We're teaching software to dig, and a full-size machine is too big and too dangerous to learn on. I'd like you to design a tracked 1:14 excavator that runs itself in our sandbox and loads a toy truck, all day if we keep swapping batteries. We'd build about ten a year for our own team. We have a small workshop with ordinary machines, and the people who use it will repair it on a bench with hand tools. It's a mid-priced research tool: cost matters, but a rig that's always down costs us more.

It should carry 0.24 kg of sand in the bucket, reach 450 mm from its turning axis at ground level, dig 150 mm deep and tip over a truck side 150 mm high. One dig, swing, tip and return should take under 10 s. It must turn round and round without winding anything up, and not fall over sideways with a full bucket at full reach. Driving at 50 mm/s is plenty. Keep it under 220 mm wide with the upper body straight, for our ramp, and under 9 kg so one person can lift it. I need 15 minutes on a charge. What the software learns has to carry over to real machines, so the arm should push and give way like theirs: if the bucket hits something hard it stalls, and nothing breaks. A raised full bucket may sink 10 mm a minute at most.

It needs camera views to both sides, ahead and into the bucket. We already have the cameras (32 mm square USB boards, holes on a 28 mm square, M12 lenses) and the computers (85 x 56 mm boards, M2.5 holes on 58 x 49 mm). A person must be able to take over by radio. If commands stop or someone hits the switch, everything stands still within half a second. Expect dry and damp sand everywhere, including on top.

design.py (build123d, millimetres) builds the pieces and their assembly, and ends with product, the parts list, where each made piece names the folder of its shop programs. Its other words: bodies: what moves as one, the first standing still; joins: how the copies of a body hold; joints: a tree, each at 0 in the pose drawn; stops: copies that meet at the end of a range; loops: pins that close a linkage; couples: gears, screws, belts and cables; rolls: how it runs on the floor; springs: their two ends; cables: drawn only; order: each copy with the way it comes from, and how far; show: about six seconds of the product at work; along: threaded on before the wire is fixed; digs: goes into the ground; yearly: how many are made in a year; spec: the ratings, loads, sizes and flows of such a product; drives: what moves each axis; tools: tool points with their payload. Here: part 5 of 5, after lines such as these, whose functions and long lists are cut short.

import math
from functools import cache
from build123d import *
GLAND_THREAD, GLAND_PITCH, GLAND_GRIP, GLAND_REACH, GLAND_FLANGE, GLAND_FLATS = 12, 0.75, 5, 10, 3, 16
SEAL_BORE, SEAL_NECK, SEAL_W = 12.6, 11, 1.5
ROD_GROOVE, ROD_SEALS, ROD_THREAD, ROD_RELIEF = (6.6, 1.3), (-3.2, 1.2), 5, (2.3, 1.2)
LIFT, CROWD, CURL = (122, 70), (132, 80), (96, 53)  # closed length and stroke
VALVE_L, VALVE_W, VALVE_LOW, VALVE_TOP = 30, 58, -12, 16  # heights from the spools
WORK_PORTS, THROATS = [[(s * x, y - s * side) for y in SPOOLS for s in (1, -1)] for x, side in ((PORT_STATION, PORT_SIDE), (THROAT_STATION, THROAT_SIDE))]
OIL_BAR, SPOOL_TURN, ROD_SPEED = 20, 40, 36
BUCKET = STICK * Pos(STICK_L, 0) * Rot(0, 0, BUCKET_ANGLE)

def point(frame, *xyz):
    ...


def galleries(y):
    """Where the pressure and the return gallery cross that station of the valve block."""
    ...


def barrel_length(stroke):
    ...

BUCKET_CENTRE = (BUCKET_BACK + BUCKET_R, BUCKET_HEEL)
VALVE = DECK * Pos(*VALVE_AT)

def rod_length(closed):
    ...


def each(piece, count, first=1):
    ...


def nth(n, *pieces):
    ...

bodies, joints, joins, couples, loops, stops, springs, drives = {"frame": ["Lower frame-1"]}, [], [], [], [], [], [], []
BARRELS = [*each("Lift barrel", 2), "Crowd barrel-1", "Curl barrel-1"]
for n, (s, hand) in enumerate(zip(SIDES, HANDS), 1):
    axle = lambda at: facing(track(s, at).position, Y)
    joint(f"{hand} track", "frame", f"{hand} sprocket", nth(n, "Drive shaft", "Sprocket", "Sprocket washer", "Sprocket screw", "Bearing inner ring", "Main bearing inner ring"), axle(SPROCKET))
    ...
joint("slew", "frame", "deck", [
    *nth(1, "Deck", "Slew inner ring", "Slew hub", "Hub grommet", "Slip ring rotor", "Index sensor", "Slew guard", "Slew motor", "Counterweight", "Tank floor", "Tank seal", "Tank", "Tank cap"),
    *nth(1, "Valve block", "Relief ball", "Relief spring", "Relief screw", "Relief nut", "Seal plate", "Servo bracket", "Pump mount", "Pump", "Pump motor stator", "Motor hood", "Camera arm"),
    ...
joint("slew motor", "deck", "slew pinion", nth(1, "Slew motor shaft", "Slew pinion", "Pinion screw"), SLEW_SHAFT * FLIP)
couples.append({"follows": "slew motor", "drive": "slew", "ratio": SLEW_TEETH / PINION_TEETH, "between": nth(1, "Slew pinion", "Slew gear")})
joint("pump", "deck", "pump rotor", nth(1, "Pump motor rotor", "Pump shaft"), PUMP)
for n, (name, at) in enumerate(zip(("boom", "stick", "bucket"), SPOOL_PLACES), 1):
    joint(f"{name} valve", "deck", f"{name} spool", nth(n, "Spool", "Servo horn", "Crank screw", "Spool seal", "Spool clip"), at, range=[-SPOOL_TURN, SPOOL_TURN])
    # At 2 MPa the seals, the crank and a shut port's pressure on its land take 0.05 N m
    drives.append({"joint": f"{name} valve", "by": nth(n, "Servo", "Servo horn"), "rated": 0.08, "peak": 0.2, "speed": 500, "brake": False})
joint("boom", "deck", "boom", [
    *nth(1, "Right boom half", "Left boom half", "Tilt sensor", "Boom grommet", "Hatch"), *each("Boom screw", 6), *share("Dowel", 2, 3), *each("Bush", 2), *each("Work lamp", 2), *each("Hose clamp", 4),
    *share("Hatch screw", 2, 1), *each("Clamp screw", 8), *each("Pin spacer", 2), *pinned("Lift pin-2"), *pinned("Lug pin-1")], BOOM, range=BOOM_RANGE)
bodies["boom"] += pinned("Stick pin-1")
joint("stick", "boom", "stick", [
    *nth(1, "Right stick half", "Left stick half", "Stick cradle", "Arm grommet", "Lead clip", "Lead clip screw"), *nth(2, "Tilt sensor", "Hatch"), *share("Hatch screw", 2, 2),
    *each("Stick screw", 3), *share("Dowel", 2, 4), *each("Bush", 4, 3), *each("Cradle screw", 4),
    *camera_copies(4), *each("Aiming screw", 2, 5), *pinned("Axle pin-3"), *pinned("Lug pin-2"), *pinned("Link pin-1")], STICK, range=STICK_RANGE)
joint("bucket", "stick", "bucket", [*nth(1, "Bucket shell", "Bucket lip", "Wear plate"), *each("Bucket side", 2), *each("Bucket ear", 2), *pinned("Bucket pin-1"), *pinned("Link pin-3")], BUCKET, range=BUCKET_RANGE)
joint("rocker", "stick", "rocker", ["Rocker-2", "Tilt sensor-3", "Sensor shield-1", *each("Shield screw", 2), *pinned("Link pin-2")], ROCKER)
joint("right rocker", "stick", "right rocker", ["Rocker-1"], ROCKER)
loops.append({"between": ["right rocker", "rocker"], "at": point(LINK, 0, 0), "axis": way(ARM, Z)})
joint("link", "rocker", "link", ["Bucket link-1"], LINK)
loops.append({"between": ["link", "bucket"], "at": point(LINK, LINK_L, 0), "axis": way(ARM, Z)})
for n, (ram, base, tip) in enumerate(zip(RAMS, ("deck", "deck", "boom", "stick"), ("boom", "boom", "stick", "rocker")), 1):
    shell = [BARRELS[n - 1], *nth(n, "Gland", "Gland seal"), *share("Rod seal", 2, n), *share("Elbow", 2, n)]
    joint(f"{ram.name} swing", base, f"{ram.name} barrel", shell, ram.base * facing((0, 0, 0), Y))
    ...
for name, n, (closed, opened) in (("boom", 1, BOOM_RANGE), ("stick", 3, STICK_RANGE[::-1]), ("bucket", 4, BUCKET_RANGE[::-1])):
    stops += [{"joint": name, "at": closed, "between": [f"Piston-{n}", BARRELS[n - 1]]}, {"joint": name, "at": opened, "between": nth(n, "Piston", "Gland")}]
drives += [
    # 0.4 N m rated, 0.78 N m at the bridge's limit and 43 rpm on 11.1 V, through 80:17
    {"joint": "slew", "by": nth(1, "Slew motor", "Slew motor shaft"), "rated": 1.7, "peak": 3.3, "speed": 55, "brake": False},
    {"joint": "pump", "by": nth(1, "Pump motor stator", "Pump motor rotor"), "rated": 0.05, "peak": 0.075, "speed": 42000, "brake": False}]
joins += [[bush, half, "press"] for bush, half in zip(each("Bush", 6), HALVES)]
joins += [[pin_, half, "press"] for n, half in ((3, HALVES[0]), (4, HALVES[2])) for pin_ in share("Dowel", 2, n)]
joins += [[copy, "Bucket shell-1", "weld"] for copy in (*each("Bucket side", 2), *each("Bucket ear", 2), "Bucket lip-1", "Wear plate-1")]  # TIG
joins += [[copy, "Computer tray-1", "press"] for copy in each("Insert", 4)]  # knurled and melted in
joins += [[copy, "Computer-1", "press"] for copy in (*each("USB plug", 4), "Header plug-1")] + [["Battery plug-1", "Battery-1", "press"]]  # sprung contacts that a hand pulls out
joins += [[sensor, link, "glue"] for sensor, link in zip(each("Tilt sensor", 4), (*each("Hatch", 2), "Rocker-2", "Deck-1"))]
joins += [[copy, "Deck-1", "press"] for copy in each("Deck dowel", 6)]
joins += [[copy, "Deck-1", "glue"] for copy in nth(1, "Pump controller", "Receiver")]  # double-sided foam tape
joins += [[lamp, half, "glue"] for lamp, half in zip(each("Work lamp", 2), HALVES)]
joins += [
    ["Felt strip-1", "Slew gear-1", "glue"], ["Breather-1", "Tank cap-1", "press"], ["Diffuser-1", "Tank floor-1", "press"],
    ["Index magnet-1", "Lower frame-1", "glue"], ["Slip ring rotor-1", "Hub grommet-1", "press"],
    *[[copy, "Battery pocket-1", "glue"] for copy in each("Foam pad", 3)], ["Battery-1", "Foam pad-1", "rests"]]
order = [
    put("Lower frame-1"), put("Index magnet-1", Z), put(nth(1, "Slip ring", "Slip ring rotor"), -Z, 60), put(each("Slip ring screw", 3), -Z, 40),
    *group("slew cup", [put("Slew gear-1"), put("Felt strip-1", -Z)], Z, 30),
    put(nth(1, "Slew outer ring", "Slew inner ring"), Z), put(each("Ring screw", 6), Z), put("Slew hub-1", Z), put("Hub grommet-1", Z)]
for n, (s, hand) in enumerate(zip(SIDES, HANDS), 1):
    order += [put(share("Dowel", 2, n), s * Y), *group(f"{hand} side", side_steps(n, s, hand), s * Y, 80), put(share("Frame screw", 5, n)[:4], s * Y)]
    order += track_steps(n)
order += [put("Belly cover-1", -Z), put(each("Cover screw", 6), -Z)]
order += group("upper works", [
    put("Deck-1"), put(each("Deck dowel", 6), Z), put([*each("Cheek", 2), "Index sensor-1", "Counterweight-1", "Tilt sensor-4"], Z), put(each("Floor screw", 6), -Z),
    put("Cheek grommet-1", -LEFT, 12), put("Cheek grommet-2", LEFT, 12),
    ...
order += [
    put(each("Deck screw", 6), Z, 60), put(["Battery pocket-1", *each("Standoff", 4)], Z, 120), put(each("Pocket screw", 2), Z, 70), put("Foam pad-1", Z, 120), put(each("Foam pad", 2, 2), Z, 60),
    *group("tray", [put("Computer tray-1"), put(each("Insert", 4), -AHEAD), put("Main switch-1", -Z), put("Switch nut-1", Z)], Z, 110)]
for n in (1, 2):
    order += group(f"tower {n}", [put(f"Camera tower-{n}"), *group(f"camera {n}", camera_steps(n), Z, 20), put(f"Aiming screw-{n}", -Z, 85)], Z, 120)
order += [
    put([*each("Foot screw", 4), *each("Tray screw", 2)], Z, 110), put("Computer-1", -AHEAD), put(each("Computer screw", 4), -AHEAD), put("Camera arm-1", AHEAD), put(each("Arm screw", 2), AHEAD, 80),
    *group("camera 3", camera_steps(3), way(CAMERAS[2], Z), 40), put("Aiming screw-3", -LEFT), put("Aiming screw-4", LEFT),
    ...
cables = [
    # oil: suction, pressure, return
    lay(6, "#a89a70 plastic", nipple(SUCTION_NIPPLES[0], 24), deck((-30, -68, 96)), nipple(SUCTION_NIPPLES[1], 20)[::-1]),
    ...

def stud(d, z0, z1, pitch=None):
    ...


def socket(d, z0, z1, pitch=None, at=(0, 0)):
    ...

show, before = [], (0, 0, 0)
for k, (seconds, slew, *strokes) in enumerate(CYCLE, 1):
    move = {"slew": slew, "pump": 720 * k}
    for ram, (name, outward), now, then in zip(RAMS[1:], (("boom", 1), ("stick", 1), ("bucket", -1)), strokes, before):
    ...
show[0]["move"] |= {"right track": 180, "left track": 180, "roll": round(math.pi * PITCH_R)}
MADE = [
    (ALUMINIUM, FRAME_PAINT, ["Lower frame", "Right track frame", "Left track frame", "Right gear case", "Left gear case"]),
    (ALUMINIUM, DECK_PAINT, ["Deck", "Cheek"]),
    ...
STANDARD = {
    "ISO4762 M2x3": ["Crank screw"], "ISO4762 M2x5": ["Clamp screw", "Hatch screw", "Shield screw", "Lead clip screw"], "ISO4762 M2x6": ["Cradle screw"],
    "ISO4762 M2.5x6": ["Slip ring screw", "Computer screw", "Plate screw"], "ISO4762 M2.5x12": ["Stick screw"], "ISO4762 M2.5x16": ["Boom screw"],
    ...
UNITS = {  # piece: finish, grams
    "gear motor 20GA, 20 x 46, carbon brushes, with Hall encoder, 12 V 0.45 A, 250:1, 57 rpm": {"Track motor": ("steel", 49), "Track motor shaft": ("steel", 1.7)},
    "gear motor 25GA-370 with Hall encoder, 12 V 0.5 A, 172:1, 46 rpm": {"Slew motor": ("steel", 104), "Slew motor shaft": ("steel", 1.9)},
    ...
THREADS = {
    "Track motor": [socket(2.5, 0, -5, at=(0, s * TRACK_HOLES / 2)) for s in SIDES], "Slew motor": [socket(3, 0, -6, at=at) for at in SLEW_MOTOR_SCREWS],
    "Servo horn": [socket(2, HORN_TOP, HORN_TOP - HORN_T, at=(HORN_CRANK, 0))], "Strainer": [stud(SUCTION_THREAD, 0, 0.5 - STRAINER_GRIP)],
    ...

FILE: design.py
for name, (closed, stroke) in (("Lift", LIFT), ("Crowd", CROWD), ("Curl", CURL)):
    THREADS[f"{name} barrel"] = [socket(GLAND_THREAD, barrel_length(stroke) - SEAL_W, barrel_length(stroke) - GLAND_GRIP - 1.2, GLAND_PITCH)]
    THREADS[f"{name} rod"] = [stud(3, -ROD_RELIEF[1], -ROD_THREAD), stud(3, rod_length(closed) + ROD_RELIEF[1], rod_length(closed) + ROD_THREAD)]

pieces = {name: {"folder": name.lower().replace(" ", "_"), "material": material, "finish": finish} for material, finish, names in MADE for name in names}
pieces |= {name: {"bought": size} for size, names in STANDARD.items() for name in names}
pieces |= {name: {"bought": sold_as, "finish": finish, "grams": grams} for sold_as, parts in UNITS.items() for name, (finish, grams) in parts.items()}
for name, threads in THREADS.items():
    pieces[name]["threads"] = threads
for name in pieces:
    if name.endswith((" seal", " grommet")):
        pieces[name]["material"] = "rubber NBR"
for name, material in {"Foam pad": "foam", "Motor gasket": "foam", "Felt strip": "felt", "Breather": "HDPE", "Battery plug": "PA6", "Header plug": "PA6", "Lead clip": "PA6"}.items():
    pieces[name]["material"] = material

product = {
    "name": "Autonomous 1:14 hydraulic excavator",
    "yearly": 10,
    "pieces": pieces,
    "bodies": bodies,
    "joins": joins,
    "joints": joints,
    "stops": stops,
    "loops": loops,
    "couples": couples,
    "springs": springs,
    "drives": drives,
    "tools": [{"on": "Bucket shell-1", "at": point(BUCKET, *BUCKET_CENTRE), "payload_kg": 0.24}],
    "digs": [*nth(1, "Bucket shell", "Bucket lip", "Wear plate"), *each("Bucket side", 2)],
    "cables": cables,
    "order": order,
    "rolls": {"along": [1, 0, 0], "wheels": []},
    "show": show,
    "spec": {
        "grams": 7000,
        "volts": 11.1,
        "watts": 55,
        "run_hours": 0.25,
        "flows": [
            {"of": "hydraulic oil", "bar": OIL_BAR, "in": point(VALVE, *galleries(4)[0]), "out": point(VALVE, *WORK_PORTS[port], VALVE_TOP - 3.2),
             "open": {f"{name} valve": SPOOL_TURN}, "shut": {f"{name} valve": 0}, "bore": 1}
            for name, port in (("boom", 0), ("stick", 2), ("bucket", 4))],
        "loads": [{"in": copy, "bar": OIL_BAR} for copy in (*BARRELS, "Valve block-1")],
    },
}
